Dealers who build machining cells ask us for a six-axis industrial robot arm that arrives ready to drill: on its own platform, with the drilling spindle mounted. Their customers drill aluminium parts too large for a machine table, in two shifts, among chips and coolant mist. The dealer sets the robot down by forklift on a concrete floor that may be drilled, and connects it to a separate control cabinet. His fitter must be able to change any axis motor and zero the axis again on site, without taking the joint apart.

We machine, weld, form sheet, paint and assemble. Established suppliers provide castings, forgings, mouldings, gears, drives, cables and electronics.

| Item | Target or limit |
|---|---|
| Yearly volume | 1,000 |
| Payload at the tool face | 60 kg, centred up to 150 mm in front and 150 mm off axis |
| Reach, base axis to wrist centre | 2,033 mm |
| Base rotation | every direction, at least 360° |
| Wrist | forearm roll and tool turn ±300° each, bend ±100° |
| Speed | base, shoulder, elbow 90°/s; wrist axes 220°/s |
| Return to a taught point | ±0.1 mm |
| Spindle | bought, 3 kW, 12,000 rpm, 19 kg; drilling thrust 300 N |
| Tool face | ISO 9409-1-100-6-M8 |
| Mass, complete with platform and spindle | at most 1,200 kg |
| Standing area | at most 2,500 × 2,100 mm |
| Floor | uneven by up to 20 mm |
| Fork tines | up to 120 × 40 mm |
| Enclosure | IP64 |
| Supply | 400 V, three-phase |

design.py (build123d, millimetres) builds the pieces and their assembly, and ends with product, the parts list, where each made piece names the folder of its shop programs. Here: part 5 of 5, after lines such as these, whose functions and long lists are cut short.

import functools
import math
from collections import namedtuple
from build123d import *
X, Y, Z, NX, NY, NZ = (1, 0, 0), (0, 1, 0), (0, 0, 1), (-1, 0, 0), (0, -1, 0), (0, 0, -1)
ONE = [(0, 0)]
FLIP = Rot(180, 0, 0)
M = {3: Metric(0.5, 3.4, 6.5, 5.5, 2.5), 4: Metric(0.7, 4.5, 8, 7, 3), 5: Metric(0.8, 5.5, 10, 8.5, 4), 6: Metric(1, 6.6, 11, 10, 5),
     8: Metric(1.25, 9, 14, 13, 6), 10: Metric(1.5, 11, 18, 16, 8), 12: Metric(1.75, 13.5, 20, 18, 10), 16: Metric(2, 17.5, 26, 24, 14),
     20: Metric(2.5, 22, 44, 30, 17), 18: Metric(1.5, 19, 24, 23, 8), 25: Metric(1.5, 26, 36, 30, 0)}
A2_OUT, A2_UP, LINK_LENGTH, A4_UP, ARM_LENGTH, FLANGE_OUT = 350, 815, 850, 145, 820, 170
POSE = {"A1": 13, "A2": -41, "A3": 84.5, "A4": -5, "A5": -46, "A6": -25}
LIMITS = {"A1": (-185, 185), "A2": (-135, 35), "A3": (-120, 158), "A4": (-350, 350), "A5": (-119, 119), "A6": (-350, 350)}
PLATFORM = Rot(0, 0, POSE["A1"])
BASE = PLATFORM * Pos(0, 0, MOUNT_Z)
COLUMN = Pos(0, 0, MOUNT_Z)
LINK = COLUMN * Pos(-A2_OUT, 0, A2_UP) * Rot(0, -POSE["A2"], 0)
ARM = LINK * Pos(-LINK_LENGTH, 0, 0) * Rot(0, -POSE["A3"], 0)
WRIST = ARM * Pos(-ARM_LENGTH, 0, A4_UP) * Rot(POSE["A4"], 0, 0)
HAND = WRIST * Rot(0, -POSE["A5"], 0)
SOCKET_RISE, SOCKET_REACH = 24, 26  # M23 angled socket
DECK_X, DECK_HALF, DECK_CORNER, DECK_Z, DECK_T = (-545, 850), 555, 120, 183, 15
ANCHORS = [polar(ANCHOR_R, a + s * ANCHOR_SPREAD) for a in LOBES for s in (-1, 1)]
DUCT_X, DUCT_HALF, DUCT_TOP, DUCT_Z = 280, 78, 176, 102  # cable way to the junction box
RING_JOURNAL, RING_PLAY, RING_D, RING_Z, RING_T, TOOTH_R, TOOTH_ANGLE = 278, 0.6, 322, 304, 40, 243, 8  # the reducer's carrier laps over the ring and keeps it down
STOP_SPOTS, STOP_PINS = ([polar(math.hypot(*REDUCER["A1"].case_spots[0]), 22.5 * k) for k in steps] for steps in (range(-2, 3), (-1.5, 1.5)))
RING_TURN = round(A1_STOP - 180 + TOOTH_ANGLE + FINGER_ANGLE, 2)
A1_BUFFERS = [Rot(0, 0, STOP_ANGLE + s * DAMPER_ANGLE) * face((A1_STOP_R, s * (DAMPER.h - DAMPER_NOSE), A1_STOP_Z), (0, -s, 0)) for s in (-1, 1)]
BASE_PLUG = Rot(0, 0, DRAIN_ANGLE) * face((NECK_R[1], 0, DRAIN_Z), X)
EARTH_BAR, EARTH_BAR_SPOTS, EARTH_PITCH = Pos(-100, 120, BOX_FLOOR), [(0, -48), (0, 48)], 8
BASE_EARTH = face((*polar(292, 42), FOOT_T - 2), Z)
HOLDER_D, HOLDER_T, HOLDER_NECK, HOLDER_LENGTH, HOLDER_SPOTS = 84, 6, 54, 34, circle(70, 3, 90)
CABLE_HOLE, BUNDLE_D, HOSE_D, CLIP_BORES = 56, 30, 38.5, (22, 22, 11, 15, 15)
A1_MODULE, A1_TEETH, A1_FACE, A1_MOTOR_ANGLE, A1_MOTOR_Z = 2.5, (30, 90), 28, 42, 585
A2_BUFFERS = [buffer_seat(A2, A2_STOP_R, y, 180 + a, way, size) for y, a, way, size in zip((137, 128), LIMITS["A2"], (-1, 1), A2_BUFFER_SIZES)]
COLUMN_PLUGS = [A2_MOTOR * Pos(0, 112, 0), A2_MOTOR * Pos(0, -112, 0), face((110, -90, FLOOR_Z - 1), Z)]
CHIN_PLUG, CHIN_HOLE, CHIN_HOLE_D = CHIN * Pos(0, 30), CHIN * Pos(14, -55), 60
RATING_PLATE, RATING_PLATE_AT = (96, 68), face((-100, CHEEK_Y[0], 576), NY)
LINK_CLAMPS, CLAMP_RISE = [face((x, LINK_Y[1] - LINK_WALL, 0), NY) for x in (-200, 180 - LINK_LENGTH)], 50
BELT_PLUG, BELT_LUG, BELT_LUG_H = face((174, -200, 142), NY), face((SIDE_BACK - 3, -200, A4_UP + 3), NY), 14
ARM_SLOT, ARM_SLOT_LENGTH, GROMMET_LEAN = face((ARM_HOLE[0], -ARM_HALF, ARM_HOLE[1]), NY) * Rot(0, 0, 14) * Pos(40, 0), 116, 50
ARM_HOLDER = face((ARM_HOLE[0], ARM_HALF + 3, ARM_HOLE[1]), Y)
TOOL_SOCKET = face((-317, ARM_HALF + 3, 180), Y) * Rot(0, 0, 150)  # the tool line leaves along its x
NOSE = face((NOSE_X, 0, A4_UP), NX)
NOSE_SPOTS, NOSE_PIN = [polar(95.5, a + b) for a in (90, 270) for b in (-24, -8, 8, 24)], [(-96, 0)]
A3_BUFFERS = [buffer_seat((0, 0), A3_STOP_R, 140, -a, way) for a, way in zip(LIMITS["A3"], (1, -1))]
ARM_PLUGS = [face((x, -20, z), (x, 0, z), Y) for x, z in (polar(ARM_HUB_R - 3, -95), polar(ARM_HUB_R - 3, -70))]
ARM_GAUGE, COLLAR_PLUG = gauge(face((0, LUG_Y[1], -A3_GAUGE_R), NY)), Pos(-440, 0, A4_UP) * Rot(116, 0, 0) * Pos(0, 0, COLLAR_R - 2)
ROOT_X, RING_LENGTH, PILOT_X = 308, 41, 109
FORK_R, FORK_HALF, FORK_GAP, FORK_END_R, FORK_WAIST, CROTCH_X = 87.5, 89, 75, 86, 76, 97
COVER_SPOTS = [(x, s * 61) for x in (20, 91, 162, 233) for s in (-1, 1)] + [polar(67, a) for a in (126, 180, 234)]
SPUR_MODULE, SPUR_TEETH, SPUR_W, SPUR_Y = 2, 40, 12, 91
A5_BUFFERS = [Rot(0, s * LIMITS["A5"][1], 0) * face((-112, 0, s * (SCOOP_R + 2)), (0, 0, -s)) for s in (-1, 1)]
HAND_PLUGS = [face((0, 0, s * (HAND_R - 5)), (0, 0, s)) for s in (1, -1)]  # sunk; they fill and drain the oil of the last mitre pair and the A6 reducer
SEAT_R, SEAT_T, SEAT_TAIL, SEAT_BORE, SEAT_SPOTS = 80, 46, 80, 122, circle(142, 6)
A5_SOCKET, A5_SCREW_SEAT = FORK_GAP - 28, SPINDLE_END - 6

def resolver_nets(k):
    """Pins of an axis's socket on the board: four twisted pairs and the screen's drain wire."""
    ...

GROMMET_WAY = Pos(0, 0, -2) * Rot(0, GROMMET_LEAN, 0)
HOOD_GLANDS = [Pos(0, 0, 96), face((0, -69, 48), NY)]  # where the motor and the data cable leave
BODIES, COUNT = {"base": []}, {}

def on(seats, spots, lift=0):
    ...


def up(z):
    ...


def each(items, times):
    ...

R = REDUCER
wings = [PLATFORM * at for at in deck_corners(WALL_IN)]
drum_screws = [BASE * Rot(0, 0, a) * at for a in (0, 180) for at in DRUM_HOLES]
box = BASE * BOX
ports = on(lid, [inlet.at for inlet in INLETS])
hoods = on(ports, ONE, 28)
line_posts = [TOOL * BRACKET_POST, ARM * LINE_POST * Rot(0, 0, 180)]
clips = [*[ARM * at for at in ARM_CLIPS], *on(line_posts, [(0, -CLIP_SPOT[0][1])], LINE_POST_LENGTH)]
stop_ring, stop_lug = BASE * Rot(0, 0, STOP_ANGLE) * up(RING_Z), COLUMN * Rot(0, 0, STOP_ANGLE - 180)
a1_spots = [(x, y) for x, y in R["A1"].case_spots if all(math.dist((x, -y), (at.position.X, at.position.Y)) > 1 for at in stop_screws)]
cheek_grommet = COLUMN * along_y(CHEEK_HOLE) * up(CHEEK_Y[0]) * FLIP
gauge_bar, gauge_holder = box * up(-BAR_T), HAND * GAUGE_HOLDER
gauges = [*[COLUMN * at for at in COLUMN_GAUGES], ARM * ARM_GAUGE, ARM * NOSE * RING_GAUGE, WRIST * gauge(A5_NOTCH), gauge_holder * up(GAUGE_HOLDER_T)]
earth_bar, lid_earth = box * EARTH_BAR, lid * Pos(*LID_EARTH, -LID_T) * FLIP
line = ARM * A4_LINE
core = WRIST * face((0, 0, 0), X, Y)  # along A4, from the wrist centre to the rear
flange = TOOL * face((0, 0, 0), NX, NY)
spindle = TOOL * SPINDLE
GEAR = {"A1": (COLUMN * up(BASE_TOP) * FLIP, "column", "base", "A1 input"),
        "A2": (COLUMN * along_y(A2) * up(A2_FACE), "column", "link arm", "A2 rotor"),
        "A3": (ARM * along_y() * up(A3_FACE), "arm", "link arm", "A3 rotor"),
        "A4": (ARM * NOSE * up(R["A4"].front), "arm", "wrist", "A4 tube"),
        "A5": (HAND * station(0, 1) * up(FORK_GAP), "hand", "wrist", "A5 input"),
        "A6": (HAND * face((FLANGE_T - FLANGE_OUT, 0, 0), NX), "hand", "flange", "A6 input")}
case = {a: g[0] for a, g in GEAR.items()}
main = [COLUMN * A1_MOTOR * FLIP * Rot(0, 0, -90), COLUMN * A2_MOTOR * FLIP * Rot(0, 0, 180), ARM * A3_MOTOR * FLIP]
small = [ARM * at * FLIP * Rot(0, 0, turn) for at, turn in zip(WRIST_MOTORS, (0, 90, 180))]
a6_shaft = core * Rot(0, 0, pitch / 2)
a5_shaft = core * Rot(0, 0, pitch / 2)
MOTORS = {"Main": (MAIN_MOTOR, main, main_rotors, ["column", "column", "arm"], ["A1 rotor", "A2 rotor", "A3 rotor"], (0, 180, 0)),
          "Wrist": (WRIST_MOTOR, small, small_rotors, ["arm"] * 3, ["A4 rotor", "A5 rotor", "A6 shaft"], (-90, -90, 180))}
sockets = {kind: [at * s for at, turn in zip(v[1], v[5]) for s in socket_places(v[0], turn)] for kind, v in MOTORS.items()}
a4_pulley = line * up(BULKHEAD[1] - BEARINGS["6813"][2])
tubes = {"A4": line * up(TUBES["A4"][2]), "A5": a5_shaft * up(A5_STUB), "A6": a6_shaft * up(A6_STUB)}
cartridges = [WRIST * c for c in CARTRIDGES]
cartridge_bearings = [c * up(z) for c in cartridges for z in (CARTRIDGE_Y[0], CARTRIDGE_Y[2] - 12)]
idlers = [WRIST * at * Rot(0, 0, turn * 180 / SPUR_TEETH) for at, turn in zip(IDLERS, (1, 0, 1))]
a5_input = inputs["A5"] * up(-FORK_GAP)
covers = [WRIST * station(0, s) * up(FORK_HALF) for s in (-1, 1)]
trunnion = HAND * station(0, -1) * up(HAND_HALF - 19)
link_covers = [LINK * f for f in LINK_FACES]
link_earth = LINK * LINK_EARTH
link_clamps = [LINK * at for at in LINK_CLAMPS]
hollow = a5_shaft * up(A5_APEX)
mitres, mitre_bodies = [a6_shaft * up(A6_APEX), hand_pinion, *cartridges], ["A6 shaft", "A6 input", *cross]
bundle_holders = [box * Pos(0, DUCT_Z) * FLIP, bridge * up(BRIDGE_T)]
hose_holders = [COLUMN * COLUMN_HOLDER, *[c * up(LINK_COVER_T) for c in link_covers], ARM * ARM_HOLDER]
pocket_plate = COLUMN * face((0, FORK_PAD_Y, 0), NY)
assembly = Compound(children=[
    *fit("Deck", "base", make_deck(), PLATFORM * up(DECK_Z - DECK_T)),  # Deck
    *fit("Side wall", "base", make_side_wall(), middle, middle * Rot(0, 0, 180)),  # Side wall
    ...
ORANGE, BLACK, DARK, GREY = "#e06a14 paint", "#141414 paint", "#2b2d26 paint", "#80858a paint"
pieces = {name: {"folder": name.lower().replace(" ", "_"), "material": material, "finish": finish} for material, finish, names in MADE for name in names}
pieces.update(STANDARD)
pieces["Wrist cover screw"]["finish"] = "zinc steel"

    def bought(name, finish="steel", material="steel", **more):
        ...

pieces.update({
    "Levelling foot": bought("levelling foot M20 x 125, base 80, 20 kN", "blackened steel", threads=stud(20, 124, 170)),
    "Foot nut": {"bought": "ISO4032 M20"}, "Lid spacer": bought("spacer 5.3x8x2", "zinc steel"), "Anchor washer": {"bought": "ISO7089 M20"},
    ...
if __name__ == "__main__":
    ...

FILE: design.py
    # Parts of the bought units: copies in one unit, and each copy's share of the catalogue mass.
    REDUCER_PARTS = {"case": (1, 0.32), "seal": (1, 0.002), "main bearing": (2, 0.03), "carrier": (1, 0.39), "front disc": (1, 0.08), "rear disc": (1, 0.08), "input bearing": (2, 0.004), "eccentric shaft": (1, 0.06)}
    MOTOR_PARTS = {"housing": (1, 0.24, "#1b1c1f paint"), "stator": (1, 0.38, "copper"), "brake": (1, 0.1, "steel"), "resolver": (1, 0.01, "copper"),
                   "bearing": (2, 0.012, "steel"), "socket": (2, 0.008, "zinc steel"), "rotor": (1, 0.23, "steel")}
    for axis, r in R.items():
        for part, (_, share) in REDUCER_PARTS.items():
            pieces[f"{axis} reducer {part}"] = bought(f"cycloidal reducer {r.flange} x {r.length}, {r.ratio}:1", "black plastic" if part == "seal" else "steel", grams=round(share * r.grams))
        if not r.through:
            pieces[f"{axis} reducer carrier"]["threads"] = [{"male": False, "d": r.out_screw, "pitch": M[r.out_screw].pitch, "from": [x, y, 0], "to": [x, y, -2 * r.out_screw]} for x, y in r.out_spots]
    pieces["A6 reducer case"]["finish"] = ORANGE
    pieces["A5 reducer eccentric shaft"]["threads"] = [{"male": False, "d": 5, "pitch": M[5].pitch, "from": [0, 0, A5_SOCKET - FORK_GAP], "to": [0, 0, 2 - R["A5"].length]}]
    pieces.update(dict.fromkeys(("A4 reducer rear seal", "A4 reducer input seal"), pieces["A4 reducer seal"]))
    for kind, name in (("Main", "AC servomotor 400 V 4 kW, 24 N m at stall, with 24 V brake, resolver and FKM shaft seal 40x52x7"), ("Wrist", "AC servomotor 400 V 1.2 kW, 4.5 N m at stall, with 24 V brake and resolver")):
        m = MOTORS[kind][0]
        for part, (_, share, finish) in MOTOR_PARTS.items():
            pieces[f"{kind} motor {part}"] = bought(name, finish, grams=round(share * m.grams))
        pieces[f"{kind} motor rotor"]["threads"] = [{"male": False, "d": m.end_screw, "pitch": M[m.end_screw].pitch, "from": [0, 0, m.reach], "to": [0, 0, m.reach - 2.5 * m.end_screw]}]
    pieces["Main motor seal"] = bought(pieces["Main motor housing"]["bought"], "black rubber", "rubber FKM")

    def every(*names):
        return [f"{name}-{k + 1}" for name in names for k in range(COUNT[name])]

    def some(name, k, count):
        """The k-th lot of so many copies."""
        return every(name)[k * count:(k + 1) * count]

    def point(place, *xyz):
        return [round(v, 3) for v in (place * Pos(*xyz)).position]

    def way(place, direction=Z):
        return [round(v, 6) for v in (place * Pos(*direction)).position - place.position]

    # ---- Joints. Axis angles count as on the controller.
    def hinge(name, parent, child, place, **more):
        return {"name": name, "type": "hinge", "on": parent, "moves": child, "at": point(place), "axis": way(place), **more}

    AXES = {"A1": ("base", "column", case["A1"]), "A2": ("column", "link arm", case["A2"] * FLIP), "A3": ("link arm", "arm", case["A3"] * FLIP),
            "A4": ("arm", "wrist", case["A4"] * FLIP), "A5": ("wrist", "hand", case["A5"] * FLIP), "A6": ("hand", "flange", case["A6"] * FLIP)}
    joints = [hinge(a, *AXES[a], range=[limit - POSE[a] for limit in LIMITS[a]]) for a in AXES]
    joints.append(hinge("stop ring", "base", "stop ring", stop_ring * up(RING_T / 2), range=[-RING_TURN, RING_TURN]))
    followers = [{"joint": "stop ring", "between": ["Stop ring-1", "Stop finger-1"], "pushed": True}]
    stops = [{"joint": "stop ring", "at": s * RING_TURN, "between": ["Stop ring-1", copy]} for s, copy in zip((-1, 1), every("Crush damper"))]
    joints += [hinge(body, parent, body, place) for body, parent, place in [
        ("A1 input", "column", case["A1"] * up(-60)), ("A1 rotor", "column", main[0]), ("A2 rotor", "column", main[1] * FLIP), ("A3 rotor", "arm", main[2] * FLIP),
        ("A4 tube", "arm", a4_pulley), ("A4 rotor", "arm", small[0] * FLIP),
        ("A5 input", "wrist", case["A5"] * up(-20)), ("A5 front idler", "wrist", idlers[1] * up(SPUR_Y)), ("A5 rear idler", "wrist", idlers[0] * up(SPUR_Y)),
        ("A5 cross shaft", "wrist", cartridge_bearings[0]), ("A5 tube", "wrist", core * up(ROOT_X)), ("A5 rotor", "arm", small[1] * FLIP),
        ("A6 input bearings", "hand", case["A6"] * up(-20)), ("A6 input", "A6 input bearings", case["A6"] * up(-20)), ("A6 centre shaft", "wrist", cartridge_bearings[4]),
        ("A6 idler", "wrist", idlers[2] * up(SPUR_Y)), ("A6 cross shaft", "wrist", cartridge_bearings[2]), ("A6 shaft", "wrist", core * up(PILOT_X)),
        ("spindle rotor", "flange", spindle * up(-200))]]

    def mesh(follower, driver, ratio, *between, **more):
        return {"follows": follower, "drive": driver, "ratio": ratio, "between": list(between), **more}

    def unit(axis, sign, output="front disc"):
        return mesh(GEAR[axis][3], axis, sign * R[axis].ratio, f"{axis} reducer eccentric shaft-1", f"{axis} reducer {output}-1", unit=True)

    couples = [
        unit("A1", 1), mesh("A1 rotor", "A1 input", -A1_TEETH[1] / A1_TEETH[0], "A1 pinion-1", "Centre gear-1"),
        unit("A2", -1), unit("A3", 1),
        unit("A4", -1), mesh("A4 rotor", "A4 tube", 1, "Motor pulley-1", "A4 pulley-1", belt="Toothed belt-1"),
        unit("A5", -1, "case"), mesh("A5 front idler", "A5 input", -1, "Idler gear-2", "Spur gear-4"), mesh("A5 rear idler", "A5 front idler", -1, "Idler gear-1", "Idler gear-2"),
        mesh("A5 cross shaft", "A5 rear idler", -1, "Spur gear-1", "Idler gear-1"), mesh("A5 tube", "A5 cross shaft", -1, "Hollow bevel pinion-1", "Bevel pinion-3"),
        mesh("A5 rotor", "A5 tube", 1, "Motor pulley-2", "A5 pulley-1", belt="Toothed belt-2"),
        mesh("A6 input bearings", "A5", 1, "Bevel pinion-2", "Bevel pinion-5"),
        unit("A6", 1), mesh("A6 centre shaft", "A6 input", -1, "Bevel pinion-5", "Bevel pinion-2"), mesh("A6 idler", "A6 centre shaft", -1, "Idler gear-3", "Spur gear-3"),
        mesh("A6 cross shaft", "A6 idler", -1, "Spur gear-2", "Idler gear-3"), mesh("A6 shaft", "A6 cross shaft", -1, "Bevel pinion-1", "Bevel pinion-4"),
    ]
    # Rated torque is the motor's times the ratio and the efficiency, or the reducer's if that is less.
    # For these torques the user anchors the four foot lugs to the floor, with eight M16 anchors at 6 kN each: the platform then slides at 22,000 N m on A1 and tips at 28,000 N m on A2.
    # Until anchoring is confirmed at the controller, it allows 250 mm/s at the tool and brakes on a ramp: the free feet slide at 3,700 N m and lift at 4,300 N m.
    drives = [{"joint": axis, "by": [f"{kind} motor stator-{k}", f"{kind} motor rotor-{k}"], "rated": rated, "peak": peak, "speed": speed, "brake": True} for axis, kind, k, rated, peak, speed in [
        ("A1", "Main", 1, 2700, 6500, 128), ("A2", "Main", 2, 3570, 9000, 102), ("A3", "Main", 3, 1600, 4000, 128),
        ("A4", "Wrist", 1, 360, 900, 260), ("A5", "Wrist", 2, 320, 740, 245), ("A6", "Wrist", 3, 200, 500, 322)]]
    drives[5]["with"] = "A4"
    drives.append({"joint": "spindle rotor", "by": ["Spindle body-1", "Spindle rotor-1"], "rated": 2.4, "peak": 5, "speed": 72000})

    # ---- Joins
    # Screws are 8.8 unless named, set with a locking and sealing compound; joint faces are degreased, and those of the oil rooms and the gaps round the belt cover get flange sealant. Neither film is listed
    # A1 (2.6 l), A2 (3.4 l), A3 (1.7 l), the wrist's fork and the swivel housing (0.3 l) run in oil; the A4 reducer, a unit that is sealed at both ends, is packed with grease
    def joined(kind, firsts, seconds):
        seconds = seconds * len(firsts) if len(seconds) == 1 else seconds
        return [[a, b, kind] for a, b in zip(firsts, seconds)]

    joins = [
        # MAG fillet welds on the platform and the fork pocket, a full-penetration weld on the stop finger, TIG on the spindle bracket
        ["Stop finger-1", "Stop plate-1", "weld"], ["Rating plate-1", "Rotating column-1", "glue"], ["Tube liner-1", "Cable tube-1", "rests"],
        *joined("weld", every("Side wall", "Cross wall", "Deck rib", "Front pad", "Rear pad"), ["Deck-1"]), *joined("weld", every("Outrigger"), each(every("Side wall"), 2)),
        *joined("weld", every("Corner plate"), each(every("Side wall"), 4)), *joined("weld", every("Corner plate"), each([f"Cross wall-{k}" for k in (1, 2, 2, 1)], 2)),
        *joined("weld", every("Deck rib") * 2, each(every("Side wall"), 2)),
        # Four butt welds close the ring of walls, which carries the outriggers' moments; each fills the V between the square ends, and has a sealing run inside
        *joined("weld", every("Cross wall") * 2, each(every("Side wall"), 2)),
        *joined("weld", every("Outrigger cap"), every("Outrigger")), *joined("weld", every("Foot lug"), every("Outrigger cap")),
        *joined("weld", every("Fork pocket", "Pocket gusset"), ["Pocket plate-1"]), ["Pocket gusset-1", "Fork pocket-1", "weld"],
        *joined("weld", every("Bracket gusset"), ["Bracket plate-1"]), *joined("weld", every("Bracket gusset"), ["Spindle seat-1"]),
        *joined("press", every("Base pin", "Diamond pin"), every("Rear pad")), ["Cable tube-1", "Base frame-1", "press"], ["Tube seal-1", "Rotating column-1", "press"],
        ["Box grommet-1", "Junction box-1", "press"], ["Cheek grommet-1", "Rotating column-1", "press"],
        ["A4 pulley-1", "A4 drive tube-1", "press"], ["A5 pulley-1", "A5 drive tube-1", "press"], *joined("press", every("Belt plug", "Arm grommet"), ["Arm housing-1"]),
        *joined("press", every("Bearing 6813 outer", "Bearing 6813 inner"), ["Arm housing-1", "Swivel housing-1", "A4 pulley-1", "Bearing cartridge-3"]),
        *joined("press", every("Bearing 6810 outer", "Bearing 6810 inner"), ["A4 pulley-1", "A5 pulley-1"]),
        *joined("press", every("Bearing 6906 outer", "Bearing 6906 inner", "A6 drive tube"), ["A5 pulley-1", "A6 hub-1", "A6 hub-1"]),
        *joined("press", every("Bearing 6008 outer", "Bearing 6003 outer", "Root seal", "Sealing cap", "Idler pin"), ["Wrist fork-1"]), ["Cartridge seal-1", "Bearing cartridge-3", "press"],
        *joined("press", every("Bearing 6008 inner", "Needle bearing", "Input seal"), ["Hollow bevel shaft-1"]), ["Bearing 6003 inner-1", "A6 input shaft-1", "press"],
        *joined("press", every("Bearing 6004 outer"), each(every("Bearing cartridge"), 2) + every("Idler gear")),
        *joined("press", every("Bearing 6004 inner"), each(every("Bevel shaft"), 2) + every("Idler pin")),
        # The key is tight in a P9 seat, drawn at its nominal size
        ["Key 8x5x18-3", "Hollow bevel shaft-1", "press"], ["Swivel seal-1", "Swivel housing-1", "press"],
        *joined("press", every("Dowel 8x20"), ["Tool flange-1", "Arm housing-1"]),
        *joined("press", every("Diamond dowel 8x20"), ["A2 reducer carrier-1", "A3 reducer carrier-1"]),
        *joined("press", every("Pull dowel", "Diamond pull dowel"), ["Wrist fork-1"]),
        *[join for copy in ("A1 reducer case-1", "Stop plate-1") for join in joined("press", every("Stop dowel"), [copy])],
        *joined("press", every("Dowel 5x16", "Diamond dowel 5x16"), ["Junction box-1", "Junction box-1", "Swivel housing-1"] * 2),
        *joined("snap", every("Circlip 20"), every("Bevel shaft", "A5 input shaft", "Idler pin")),
        *joined("snap", every("Circlip 17"), every("A6 input shaft", "A6 reducer eccentric shaft", "Bevel shaft")), ["Bore circlip 35-1", "Wrist fork-1", "snap"],
        *joined("snap", every("Circlip 32", "Circlip 40"), ["Hollow bevel shaft-1"]), ["Circlip 110-1", "A1 reducer eccentric shaft-1", "snap"],
    ]

    # ---- Order of assembly
    def put(names, place=None, travel=0, direction=Z):
        step = {"put": [names] if isinstance(names, str) else names}
        return {**step, "from": way(place, direction), "travel": travel} if travel else step

    def sideways(name, seat, spots, lift, out, skew=0):
        """Screws that are brought in from the side, one by one, and then driven."""
        return [{"put": [copy], "path": [way(seat, (0, 0, lift)), way(seat, tuple(Vector(spot).normalized().rotate(Axis.Z, skew) * out))]} for copy, spot in zip(every(name), spots)]

    def group(name, *steps):
        return {"group": name, "steps": list(steps)}

    def gearbox(axis):
        return every(*[name for name in COUNT if name.startswith(f"{axis} reducer")])

    def servo(kind, k):
        return [name for part, (count, *_) in MOTOR_PARTS.items() for name in some(f"{kind} motor {part}", k, count)] + some("Main motor seal", k, 1) * (kind == "Main")

    def bearing(size, k=1):
        return [f"Bearing {size} outer-{k}", f"Bearing {size} inner-{k}"]

    def mitre(at, shims, key, gear, keeper):
        return [put(shims[0], at, 110, NZ), put(key, at, 20, X), *[put(name, at, 110, NZ) for name in (gear, shims[1], keeper)]]

    def small_mitre(k):
        return mitre(mitres[k], some("Shim 17", k, 2), f"Key 5x5x14-{k + 1}", f"Bevel pinion-{k + 1}", f"Circlip 17-{k + 1}" if k else "Gear spacer-1")

    def cartridge(k):
        """The first bearing is pressed onto the shaft by its inner ring, and into the cartridge by its outer ring.
        A flat sleeve presses both rings of the second at once, while the shaft's collar and the cartridge stand on a stepped anvil."""
        at, n = cartridges[k], k + 1
        return [group(f"cartridge {n}", put(f"Bearing cartridge-{n}"), *[put("Cartridge seal-1", at, 40)] * (n == 3),
                      group(f"bevel shaft {n}", put(f"Bevel shaft-{n}"), put(bearing(6004, 2 * n - 1), at, 80)),
                      put(f"@bevel shaft {n}", at, 80, NZ), put(bearing(6004, 2 * n), at, 40), *small_mitre(k + 2), put(f"Key 6x6x14-{n}", at, 20, X)),
                put(f"@cartridge {n}", at, 90), put(some("Cartridge screw", k, 4), at, 30), put(f"Spur gear-{n}", at, 30), put(f"Circlip 20-{n}", at, 20)]

    def idler(k):
        at, n = idlers[k], k + 1
        return [put(f"Idler pin-{n}", at, 30), group(f"idler {n}", put(f"Idler gear-{n}"), put(bearing(6004, 6 + n), at, 30, NZ)), put(f"@idler {n}", at, 30), put(f"Circlip 20-{4 + n}", at, 20)]

    def belt(k):
        """The endless belt is threaded in with its strands pinched together, and slid over the open end of the tube's pulley."""
        return {"put": [f"Toothed belt-{k + 1}"], "in_place": "threaded"}

    def belt_motor(k):
        """The motor's pulley enters the belt's slack loop, and the motor is then pushed outward."""
        at, n = small[k], k + 1
        return [group(f"belt motor {n}", put(servo("Wrist", k)), *[put(name, at, 50) for name in (f"Motor pulley-{n}", f"Pulley washer-{n}", f"Pulley screw-{n}")]),
                put(f"@belt motor {n}", at, 100, NZ), *[put(some(name, k, 4), at, 200, NZ) for name in ("Belt motor washer", "Belt motor screw")]]

    def axis_motor(k):
        at = main[k]
        return [group(f"motor A{k + 1}", put(servo("Main", k)), *[put(name, at, 80) for name in (f"Input sleeve-{k}", f"Pinion washer-{k + 1}", f"Sleeve screw-{k}")]),
                put(f"@motor A{k + 1}", at, 200, NZ), put(some("Main motor screw", k, 4), at, 280, NZ)]

    HOLDERS = ["Box gland-1", "Bundle holder-1", "Hose holder-1", "Hose holder-2", "Hose swivel-1", "Hose holder-3"]

    def holder(k):
        at = (bundle_holders + hose_holders)[k]
        return [put(HOLDERS[k], at, 40), put(some("Holder screw", k, 3), at, 40)]

    CLIPS = every("Bundle clip", "Branch clip", "Line clip")

    def clip(k):
        return [put(CLIPS[k], clips[k], 30), put(f"Clip screw-{k + 1}", clips[k], 30)]

    O = Pos()
    order = [
        group("platform", put("Deck-1"), *[put(name, O, 160, NZ) for name in every("Cross wall", "Deck rib", "Side wall", "Corner plate")], put(every("Front pad", "Rear pad"), O, 60),
              *[put(f"{name}-{k + 1}", w, 60, X) for name in ("Outrigger", "Outrigger cap", "Foot lug") for k, w in enumerate(wings)],
              put(every("Levelling foot"), O, 120, NZ), put(every("Foot nut"), O, 90)),
        put("@platform"), put(every("Fork rail", "Angle bracket", "Pad flange"), O, 60), put(every("Rail bolt"), O, 60), put(every("Base pin", "Diamond pin"), O, 60),
        group("base", put("Base frame-1"), put("Cable tube-1", O, 40), *[put(f"Crush damper-{k + 1}", BASE * at, 20) for k, at in enumerate(A1_BUFFERS)], put("Stop ring-1", O, 300),
              put("Oil plug-8", BASE * BASE_PLUG, 20), put(every("Drum post"), O, 40), put(every("Post screw"), O, 50, NZ), put("Base floor-1", O, 20, NZ), put(every("Floor screw"), O, 30, NZ)),
        put("@base", O, 80),
        group("A1 gear unit", put(gearbox("A1")), put(every("Stop dowel"), O, 30, NZ), group("stop lug", put("Stop plate-1"), put("Stop finger-1", O, 20, NZ)), put("@stop lug", O, 80, NZ)),
        put("@A1 gear unit", O, 300), put(every("A1 carrier screw"), O, 160), put("Centre gear-1", O, 130), put("Circlip 110-1", O, 110),
        put("Rotating column-1", O, 160), *sideways("A1 case screw", case["A1"], a1_spots, 54, 200, 35), *sideways("Stop screw", stop_lug * FLIP, STOP_SPOTS, 170, 200, 35),
        put("Rear drum half-1", BASE, 320, X), put("Front drum half-1", BASE, 320, NX), *[put(name, at, 20) for name, at in zip(every("Drum screw"), drum_screws)],
        *sideways("Anchor washer", BASE, ANCHORS, 20, 80), *sideways("Anchor bolt", BASE, ANCHORS, 80, 80), put("Tube seal-1", O, 30), put("Tube liner-1", O, 280), put(every("Bridge post"), O, 20), put("Cable bridge-1", O, 30), put(every("Bridge screw"), O, 40),
        *[put(f"Oil plug-{k + 1}", COLUMN * at, 70) for k, at in enumerate(COLUMN_PLUGS)], put("Capped plug-1", COLUMN * CHIN_PLUG, 20), put("Rating plate-1", COLUMN * RATING_PLATE_AT, 10), put("Cheek grommet-1", cheek_grommet, 20),
        group("motor A1", put(servo("Main", 0)), put("A1 pinion-1", main[0], 70), put("Pinion washer-1", main[0], 40), put("Pinion screw-1", main[0], 90)),
        put("@motor A1", O, 200), put(some("Main motor screw", 0, 4), O, 280),
        put(gearbox("A2"), case["A2"], 180), put(every("A2 case screw"), case["A2"], 90), *axis_motor(1),
        *[put(name, COLUMN * at, 20) for name, at in zip(("Stop buffer-1", "Large buffer-1"), A2_BUFFERS)], put("Diamond dowel 8x20-1", case["A2"], 20),
        put("Link arm-1", case["A2"], 80), put(every("A2 carrier washer"), case["A2"], 220), put(every("A2 carrier screw"), case["A2"], 220),
        group("arm", put("Arm housing-1"), put(gearbox("A3"), case["A3"], 160), put(every("A3 case screw"), case["A3"], 80),
              *[put(f"Stop buffer-{k + 2}", ARM * at, 20) for k, at in enumerate(A3_BUFFERS)], *[put(f"Oil plug-{k + 4}", ARM * at, 20) for k, at in enumerate(ARM_PLUGS)],
              put("Diamond dowel 8x20-2", case["A3"], 20), put("Dowel 8x20-2", ARM * NOSE, 20), put("Capped plug-2", ARM * COLLAR_PLUG, 20),
              put(bearing(6813), line, 120),
              group("A4 tube", put("A4 drive tube-1"), put("Key 8x5x18-1", tubes["A4"], 20, X), put("A4 pulley-1", line, 60)), put("@A4 tube", line, 700), belt(0), *belt_motor(0),
              group("inner tubes", put("A5 drive tube-1"), put("Key 8x5x18-2", tubes["A5"], 20, X),
                    group("A5 pulley", put("A5 pulley-1"), put(bearing(6810), line, 20, NZ)), put("@A5 pulley", line, 60),
                    group("A6 tube", put("A6 hub-1"), put(bearing(6906), line, 70, NZ), put("A6 drive tube-1", line, 40, NZ)), put("@A6 tube", line, 620)),
              # Pins through the A5 pulley press the 6810's outer ring home, while a tube through the arm's nose backs the A4 pulley.
              put("@inner tubes", line, 660), belt(1), put("Belt cover-1", line, 20), put(every("Belt cover screw"), line, 30), *belt_motor(1),
              put(servo("Wrist", 2), line, 60), put(every("Wrist motor screw"), line, 200), put("Belt plug-1", ARM * BELT_PLUG, 20)),
        put("@arm", case["A3"], 80, NZ), put(every("A3 carrier washer"), case["A3"], 200), put(every("A3 carrier screw"), case["A3"], 200), *axis_motor(2),

        group("wrist", put("Wrist fork-1"), *[put(f"Wrist buffer-{k + 1}", WRIST * at, 20) for k, at in enumerate(A5_BUFFERS)], put(bearing(6003), core, 40, NZ), put("Shim 35-1", core, 30, NZ), put("Bore circlip 35-1", core, 30, NZ),
              group("A6 input", put("A6 input shaft-1"), *small_mitre(0)),
              put("@A6 input", core, 220), put("Circlip 17-1", core, 30, NZ), put("Sealing cap-1", core, 30, NZ),
              group("A5 input", put("Hollow bevel shaft-1"), put("Input seal-1", core, 50, NZ), put("Needle bearing-1", core, 50, NZ), put(bearing(6008), core, 180), put("Circlip 40-1", core, 170),
                    put("Root seal-1", core, 50, NZ), *mitre(hollow, every("Shim 32"), "Key 5x3x14-1", "Hollow bevel pinion-1", "Circlip 32-1")),
              put("@A5 input", core, 260), put("Key 6x4x20-1", a6_shaft, 20, X), *cartridge(0), *cartridge(1),
              group("hand", put("Swivel housing-1"), put(bearing(6813, 2), trunnion, 30), put("Swivel seal-1", trunnion, 30),
                    group("A6 gear unit", put(gearbox("A6")), *small_mitre(1)),
                    put("@A6 gear unit", case["A6"], 140), put(every("A6 case screw"), case["A6"], 50), put(gearbox("A5"), case["A5"], 50), put(every("A5 case screw"), case["A5"], 60),
                    put("Tool flange-1", flange, 20), put(every("Flange screw"), flange, 30), *[put(f"Oil plug-{k + 9}", HAND * at, 20) for k, at in enumerate(HAND_PLUGS)]),
              put("@hand", core, 200, NZ), put(every("Pull dowel", "Diamond pull dowel"), a5_input, 40), put(every("A5 carrier screw"), a5_input, 40), *cartridge(2),
              group("A5 input shaft", put("A5 input shaft-1"), put(["Key 6x6x14-4", "Key 6x6x14-5"], a5_input, 20, X)), put("@A5 input shaft", a5_input, 60), put("A5 input screw-1", a5_input, 80),
              put("Spur gear-4", a5_input, 30), put("Circlip 20-4", a5_input, 20), *idler(0), *idler(1), *idler(2),
              *[step for k, c in enumerate(covers) for step in (put(f"Wrist cover-{k + 1}", c, 40), put(some("Wrist cover screw", k, len(COVER_SPOTS)), c, 40), put(f"Oil plug-{k + 6}", c, 20))],
              group("A4 gear unit", put("Wrist ring-1"), put(gearbox("A4"), core, 60), put(every("A4 case screw"), core, 60), put("Shim 62-1", core, 20, NZ)),
              put("@A4 gear unit", core, 220), put(every("A4 carrier screw"), core, 130), put("Key 8x5x18-3", a5_shaft, 20, X)),
        put("@wrist", core, 180, NZ), *sideways("Wrist ring screw", ARM * NOSE, NOSE_SPOTS, 70, 150),
        # The cable set is drawn in here, while covers, holders and clips are still open.
        *[step for k, (at, s) in enumerate(zip(link_clamps, (1, -1))) for step in ({"put": [f"Conduit clamp-{k + 1}"], "path": [way(at, (0, 0, 5)), way(at, (s * 190, 0, 0)), way(at, (0, 0, -120))]},
                                                                                 put(f"Conduit clamp screw-{k + 1}", at, 50, NZ))],
        put("Link earth screw-1", link_earth, 160), put("Tool socket-1", ARM * TOOL_SOCKET, 30), put("Arm grommet-1", ARM * ARM_SLOT, 20),
        put(every("Shoulder cover", "Elbow cover"), case["A2"], 30), put(every("Link cover screw"), case["A2"], 30), *[step for k in range(1, 6) for step in holder(k)], *clip(0), *clip(1), *clip(2),
        group("junction box", put("Junction box-1"), put(some("Dowel 5x16", 0, 2) + some("Diamond dowel 5x16", 0, 2), box, 20, NZ), put("Gauge bar-1", box, 20, NZ), put(every("Gauge bar screw"), box, 30, NZ), put("Box grommet-1", box, 80), *holder(0),
              *[put(every(name), box, 80) for name in ("Earth bar", "Earth bar screw", "Resolver board", "Board screw")]),
        put("@junction box", box, 60), put(every("Box screw"), box, 100), put("Box gasket-1", box, 20), put(every("Lid spacer"), box, 20),
        group("lid", put("Box lid-1"), put(every("Power socket", "Data socket"), box, 20), put(every("Socket screw"), box, 40), put("Lid earth screw-1", lid_earth, 20)),
        put("@lid", box, 40), put(every("Lid screw"), box, 30), put(every("Motor plug", "Data plug"), box, 30), put("Base earth bolt-1", O, 30),
        group("fork pocket", put("Pocket plate-1"), put("Fork pocket-1", pocket_plate, 30), put("Pocket gusset-1", pocket_plate, 30)),
        put("@fork pocket", pocket_plate, 60), put(every("Pocket bolt"), pocket_plate, 50),
        put(["Dowel 5x16-3", "Diamond dowel 5x16-3"], gauge_holder, 20), put("Gauge holder-1", gauge_holder, 20), put(every("Gauge holder screw"), gauge_holder, 30),
        *[put(name, at, 30) for name, at in zip(every("Gauge cartridge"), gauges)],
        group("bracket", put("Bracket plate-1"), put(every("Bracket gusset"), flange, 30), put("Spindle seat-1", spindle, 60, NZ)),
        put("Dowel 8x20-1", flange, 20), put("@bracket", flange, 30), put(every("Bracket screw"), flange, 260),
        put(every("Spindle body", "Spindle flange", "Spindle jacket", "Spindle nose ring", "Spindle guard", "Spindle sensor", "Spindle rotor"), spindle, 290, NZ),
        *[{"put": [name], "path": [way(spindle, (0, 0, -60)), way(spindle, (0, 120 if y < -1 else -120, 0))]} for name, (_, y) in zip(every("Spindle screw"), SEAT_SPOTS)],
        *[put(name, at, 20) for name, at in zip(every("Line post"), line_posts)], *clip(3), *clip(4),
    ]

    # ---- Wiring. The cabinet, with its mains breaker, current-limited servo amplifiers, fused 24 V supply, brake outputs and two-channel stop circuit, stands apart.
    # 400 V from the amplifiers, through the motor socket X30: 14 A to the A1 and A2 motors (4 mm2), 8 A to A3 (2.5 mm2), 4 A to each wrist motor (1 mm2), 6 A to the spindle (1.5 mm2).
    # 24 V from the brake outputs, through X30: 1 A to each brake, which closes when the stop circuit cuts the drives; 0.1 A to the spindle's sensor.
    # 24 V, 0.3 A, through the data socket X31 to the resolver board, which feeds and reads the six resolvers and winding sensors (J1 to J6).
    # X30's leading earth contact, the lid, and the earth wires of all motors, the spindle and the link arm meet on the earth bar. Bar, box and base are bolted together on bare faces.
    # The cable set is made on the bench, and its M23 plugs pass every hole. Outside the junction box every live wire lies in a sleeve or a conduit.
    # Through A1 a wide sleeve leaves the wires loose, so that each twists by itself over 600 mm of the axis: 310 degrees a metre, where the resolver cables bear 315
    # and the thickest single wire 430. At the elbow the conduit turns in a swivel, and the link arm's clamps grip the conduit and not the wires:
    # laid untwisted at the middle of A3's range, these take its 139 degrees each way over the 1.8 m from shoulder to arm.
    def end(copy, by, place, out=Z, **more):
        return {"on": copy, "by": by, "at": point(place), "out": way(place, out), **more}

    def hold(copy, place, along=Z, **more):
        return {**({"by": copy} if copy else {}), "at": point(place), "along": way(place, along), **more}

    def led(place, *points):
        return [point(place, *p) for p in points]

    def sleeved(*via):
        return {"via": list(via), "cover": "sleeve"}

    def cores(nets, colours, amps, far_pins=None):
        return [[net, str(k + 1), str(far_pins[k] if far_pins else k + 1), colour, amps] for k, (net, colour) in enumerate(zip(nets, colours))]

    PHASES, DIN_47100 = ("black", "brown", "grey", "green-yellow"), ("white", "brown", "green", "yellow", "grey", "pink", "blue", "red")
    DATA_NETS, SENSOR_NETS = ("+24V", "GND", "TXP", "TXN", "RXP", "RXN"), ("SENSOR+", "SENSOR-", "SENSOR")
    MOTOR_WIRES = [(4, 14), (4, 14), (2.5, 8), (1, 4), (1, 4), (1, 4)]  # mm2, and amperes at the axis's rated torque
    feeds = {f"XM{k}": [*[(f"{p}{k}" if p else "PE", f"{mm2} mm2 flex 600 V {c}", amps * bool(p)) for p, c in zip(("U", "V", "W", ""), PHASES)],
                        (f"BRAKE{k}+", "0.5 mm2 flex 600 V red", 1), (f"BRAKE{k}-", "0.5 mm2 flex 600 V blue", 1)] for k, (mm2, amps) in enumerate(MOTOR_WIRES, 1)}
    feeds["tool"] = [*[(net, f"1.5 mm2 flex 600 V {c}", 6 * (net != "PE")) for net, c in zip(("U7", "V7", "W7", "PE"), PHASES)], *[(net, f"0.5 mm2 flex 600 V {c}", 0.1) for net, c in zip(SENSOR_NETS, DIN_47100)]]
    feeds["earth"] = [("PE", "2.5 mm2 flex 600 V green-yellow", 0)]
    # M23 power insert, 5 + PE: U 1, V 2, W 6, the brake on 4 and 5, and earth on the leading contact. The tool's M17, 6 + PE: U 1, V 2, W 3, the sensor on 4 to 6.
    # M23 resolver insert: carrier 10 and 7, sine 1 and 2, cosine 11 and 12, winding sensor 8 and 9, inner screen 3.
    PINS = {**dict.fromkeys(feeds, (1, 2, 6, "PE", 4, 5)), "tool": (1, 2, 3, "PE", 4, 5, 6), "earth": (1,)}
    RESOLVER_PINS = (10, 7, 1, 2, 11, 12, 8, 9, 3)
    power = [(f"{plug}.{pin}", *wire) for plug, wires in feeds.items() for pin, wire in zip(PINS[plug], wires)]
    live, earths = ([wire for wire in power if (wire[1] == "PE") == earth] for earth in (False, True))
    plugs = [f"{kind}{k}" for k in range(1, 7) for kind in ("XM", "XP")]
    # Free length and way from the last holder to each motor plug.
    branches = [
        (450, led(COLUMN, (0, 40, 755), (-8, 110, 755), (10, 220, 735), (75, 270, 735))),
        (485, led(COLUMN, (0, 30, 775), (-8, 110, 803), (0, 230, 803), (60, 288, 803))),
        (685, led(COLUMN, (-30, -25, 745), (-62, -70, 690), (-76, -160, 666), (-84, -215, 710), (-120, -245, 840), (-200, -245, 915))),
        (785, led(COLUMN, (-25, -35, 765), (-55, -85, 690), (-62, -165, 664), (-66, -240, 705), (-110, -300, 845), (-210, -313, 918))),
        (265, led(ARM, (222, -125, -5), (215, -190, -22))),
        (305, led(ARM, (225, -135, -20), (225, -220, -12), (195, -272, -24))),
        (155, led(ARM, (206, -120, 22))),
        (152, led(ARM, (225, -102, 26))),
        (122, led(ARM, (220, -84, 8))),
        (160, led(ARM, (240, -84, -10))),
        (228, led(ARM, (290, 105, 150), (352, 130, 208))),
        (265, led(ARM, (300, 100, 150), (380, 112, 212)))]
    holders = dict(zip(("box", "bridge", "cheek", "shoulder", "elbow", "arm"), zip(HOLDERS, on(bundle_holders + hose_holders, ONE, HOLDER_LENGTH / 2))))
    inlets = [end("Box lid-1", f"heavy-duty {pins}", at, NZ, drawn=copy, amps=16, fitted_in_place=True) for copy, at, pins in zip(every("Power socket", "Data socket"), on(ports, ONE, -6), (46, 6))]
    # Motor cable, data cable and earth lead go on to the cabinet; they end beside the platform
    cabinet = [{"by": "open", "at": point(PLATFORM, DECK_X[1] + 330, y, d / 2 + 1), "out": way(PLATFORM, NX)} for y, d in ((110, 26), (70, 10), (150, 8))]
    harnesses = [
        {"name": "Robot cable set", "after": every("Wrist ring screw")[-1],
         "ends": {"X30": inlets[0], **{f"J{k}": {"board": "Resolver board-1", "ref": f"J{k}", "keyed": "axis number on plug and board", "after": "Box screw-1"} for k in range(1, 7)},
                  "bar": end("Earth bar-1", "ferrule", earth_bar * Pos(5, -EARTH_PITCH / 2, 6), X, row=way(box, Y), pitch=EARTH_PITCH, after="Box screw-1"),
                  **{plug: end(copy, "M23 6" if "M" in plug else "M23 12", at * Pos(SOCKET_REACH, 0, SOCKET_RISE), X, keyed="axis number, and the length of its branch")
                     for plug, copy, at in zip(plugs, every("Main motor socket", "Wrist motor socket"), sockets["Main"] + sockets["Wrist"])},
                  "tool": end("Arm housing-1", "M17 7", ARM * TOOL_SOCKET * up(-16), NZ, drawn="Tool socket-1", fitted_in_place=True), "earth": end("Link earth screw-1", "ring M5", link_earth, NY, row=way(link_earth))},
         "holds": {**{name: hold(*holder, after=f"Holder screw-{3 * k}" if k > 1 else "Box screw-1") for k, (name, holder) in enumerate(holders.items(), 1)},
                   **{f"clip {k + 1}": hold(CLIPS[k], clips[k] * up(bore / 2 + 3), X, after=f"Clip screw-{k + 1}") for k, bore in enumerate(CLIP_BORES[:3])},
                   **{f"clamp {k}": hold(f"Conduit clamp-{k}", at * up(CLAMP_RISE), X, after=f"Conduit clamp screw-{k}") for k, at in enumerate(link_clamps, 1)},
                   "web": hold(None, ARM * ARM_HOLDER * up(-20)), "slot": hold("Arm grommet-1", ARM * ARM_SLOT * GROMMET_WAY, after="Arm grommet-1")},
         "runs": [["X30", 143, "box"], *[[f"J{k}", 150 + abs(x), point(box, x, DUCT_Z + 50, 50), "box"] for k, x in enumerate((-36, -24, -12, 12, 24, 36), 1)],
                  ["bar", 150, point(box, -35, DUCT_Z + 5, 48), "box"],
                  sleeved("box", 950, *led(BASE, (160, 0, 85), (90, 0, 26), (22, 0, 30), (0, 0, 80), (0, 0, 480)), "bridge"),
                  sleeved("bridge", 245, point(COLUMN, -45, 35, 778), "cheek"),
                  {"via": ["cheek", 845, *led(COLUMN, (-78, 340, 785), (-214, 490, 800)), "shoulder"], "cover": "conduit 29"},
                  {"via": ["shoulder", 265, point(LINK, -40, 258, 0), "clamp 1", 472, "clamp 2", 245, point(LINK, 40 - LINK_LENGTH, 258, 0), "elbow"], "cover": "conduit 29"},
                  ["shoulder", 215, *led(link_covers[0], (15, -5, -60), (10, -15, -110)), "earth"],
                  {"via": ["elbow", 795, *led(ARM, (-131, 490, 42), (-262, 340, 84)), "arm"], "cover": "conduit 29"},
                  sleeved("arm", 37, "web"), sleeved("web", 140, point(ARM, -280, 62, 112), "tool"), sleeved("web", 210, "slot"), sleeved("slot", 84, "clip 1"),
                  sleeved("clip 1", 365, *led(ARM, (-46, -122, 134), (44, -115, 122), (98, -98, 80)), "clip 2"),
                  sleeved("clip 2", 410, *led(ARM, (225, -82, -35), (272, -40, -70), (274, 50, -66), (260, 84, 0)), "clip 3"),
                  *[sleeved("bridge" if k < 4 else "clip 2" if k < 10 else "clip 3", length, *points, plug) for k, (plug, (length, points)) in enumerate(zip(plugs, branches))]],
         "wires": [*[[net, f"{source}.{pin}", to, size, amps] for source, wires in (("X30", live), ("bar", earths)) for pin, (to, net, size, amps) in enumerate(wires, 1)],
                   ["PE", "X30.PE", f"bar.{len(earths) + 1}", "6 mm2 flex 600 V green-yellow"]],
         "cables": [{"kind": "4x2x0.14 screened robot cable", "from": f"J{k}", "to": f"XP{k}", "cores": cores(resolver_nets(k), (*DIN_47100, "black"), 0.05, RESOLVER_PINS)} for k in range(1, 7)]},
        {"name": "Lid earth lead", "after": "Box screw-1",
         "ends": {"bar": end("Earth bar-1", "ferrule", earth_bar * Pos(5, 4.5 * EARTH_PITCH, 6), X), "lid": end("Lid earth screw-1", "ring M5", lid_earth, NY, row=way(lid_earth))},
         "runs": [["bar", 150, point(box, -55, 140, 40), "lid"]], "wires": [["PE", "bar.1", "lid.1", "4 mm2 flex 600 V green-yellow"]]},
        {"name": "Data jumper", "after": "Box screw-1", "ends": {"J7": {"board": "Resolver board-1", "ref": "J7"}, "X31": inlets[1]},
         "runs": [{"via": ["J7", 125, point(box, -160, 262, 28), "X31"], "cover": "twisted"}],
         "wires": [[net, f"J7.{pin}", f"X31.{pin}", f"AWG24 {colour}", 0.3] for pin, (net, colour) in enumerate(zip(DATA_NETS, DIN_47100), 1)]},
        # The tool line hangs under the wrist between two clips. Its loop has a third more slack than a cell with narrowed limits needs, so that each wrist axis keeps its whole travel
        # With two wrist axes near their ends it bends too tightly and can catch on the spindle, and past 100 degrees of A5 this spindle can meet the wrist: the cell's programs stay clear of there.
        {"name": "Tool line",
         "ends": {"arm": end("Tool socket-1", "M17 7", ARM * TOOL_SOCKET * up(22), exit=way(ARM * TOOL_SOCKET, X)), "spindle": end("Spindle body-1", "lead", spindle * Pos(50, 18, 204), (0.6, 0.3, -0.74))},
         "holds": {name: hold(copy, at * up(CLIP_BORES[3] / 2 + 3), X) for name, copy, at in zip(("clip", "post"), every("Line clip"), clips[3:])},
         "runs": [{"via": ["arm", 62, "post", 1500, *led(WRIST, (380, 190, -80), (330, 320, -190), (230, 340, -330), (60, 230, -290), (-50, 130, -130), (-90, 100, 30)), "clip", 200, "spindle"], "cover": "conduit 11"}],
         "wires": [[net, f"arm.{pin}", f"spindle.{pin}", size, amps] for pin, (net, size, amps) in zip(PINS["tool"], feeds["tool"])]},
        {"name": "Sensor lead",
         "ends": {"cap": end("Spindle body-1", "lead", spindle * Pos(30, -44, 204), (0.3, -0.5, -0.81)), "sensor": end("Spindle sensor-1", "lead", spindle * Pos(34, -72, -218))},
         "runs": [{"via": ["cap", 450, *led(spindle, (52, -86, 110), (52, -86, 0), (46, -80, -120)), "sensor"], "cover": "grey sleeve"}],
         "cables": [{"kind": "3x0.25 cable", "from": "cap", "to": "sensor", "cores": cores(SENSOR_NETS, DIN_47100, 0.1)}]},
        {"name": "Motor cable", "ends": {"X30": end("Power socket-1", "heavy-duty 46", hoods[0] * HOOD_GLANDS[0], drawn="Motor plug-1", amps=16), "cabinet": cabinet[0]},
         "runs": [["X30", 825, *led(PLATFORM, (700, 58, 290), (890, 85, 195), (1030, 105, 50)), "cabinet"]], "cables": [{"kind": "motor cable", "d": 26, "from": "X30", "to": "cabinet", "amps": 14}]},
        {"name": "Data cable", "ends": {"X31": end("Data socket-1", "heavy-duty 6", hoods[1] * HOOD_GLANDS[1], drawn="Data plug-1", amps=16), "cabinet": cabinet[1]},
         "runs": [["X31", 1050, *led(PLATFORM, (445, -140, 290), (560, -20, 200), (860, 50, 192), (1000, 65, 40)), "cabinet"]],
         "cables": [{"kind": "6x0.5 screened cable", "d": 10, "from": "X31", "to": "cabinet", "cores": cores(DATA_NETS, DIN_47100, 0.3)}]},
        {"name": "Earth lead", "ends": {"stud": end("Base earth bolt-1", "ring M8", BASE * BASE_EARTH, X, row=way(BASE)), "cabinet": cabinet[2]},
         "runs": [["stud", 1010, *led(PLATFORM, (380, 192, 215), (560, 180, 188), (860, 165, 190), (990, 153, 35)), "cabinet"]], "wires": [["PE", "stud.1", "cabinet.1", "16 mm2 flex green-yellow"]]},
    ]

    product = {
        "name": "Six-axis industrial robot arm, 60 kg, with platform and drilling spindle",
        "yearly": 1000,
        "pieces": pieces, "bodies": BODIES, "joins": joins, "joints": joints, "stops": stops, "followers": followers, "couples": couples, "drives": drives, "order": order, "harnesses": harnesses,
        "tools": [{"on": "Tool flange-1", "at": point(flange), "payload_kg": 60}],
        "show": [{"move": {"A2": 2, "A3": 1, "A5": -3, "spindle rotor": 720}, "seconds": 0.8},
                 {"move": {"A1": 25, "A2": -40, "A3": 5, "A4": 0, "A5": 35, "A6": 25, "spindle rotor": 1440}, "seconds": 1.4},
                 {"move": {"A1": 70, "A2": -10, "A3": 15, "A4": 45, "A5": 0, "A6": -20, "spindle rotor": 2160}, "seconds": 1.4},
                 {"move": {"A2": -6, "A3": 16, "A5": -4, "spindle rotor": 2880}, "seconds": 0.8},
                 {"move": {"A1": 30, "A2": -84, "A3": 10, "A4": 0, "A5": 75, "A6": 25, "spindle rotor": 3600}, "seconds": 1.4},
                 {"move": {"A1": 0, "A2": 0, "A3": 0, "A4": 0, "A5": 0, "A6": 0, "spindle rotor": 4320}, "seconds": 1.4}],
        "spec": {"grams": 1017000, "volts": 400, "ip": 64, "mates": [["Tool flange-1", "PCD 100"]]},
    }
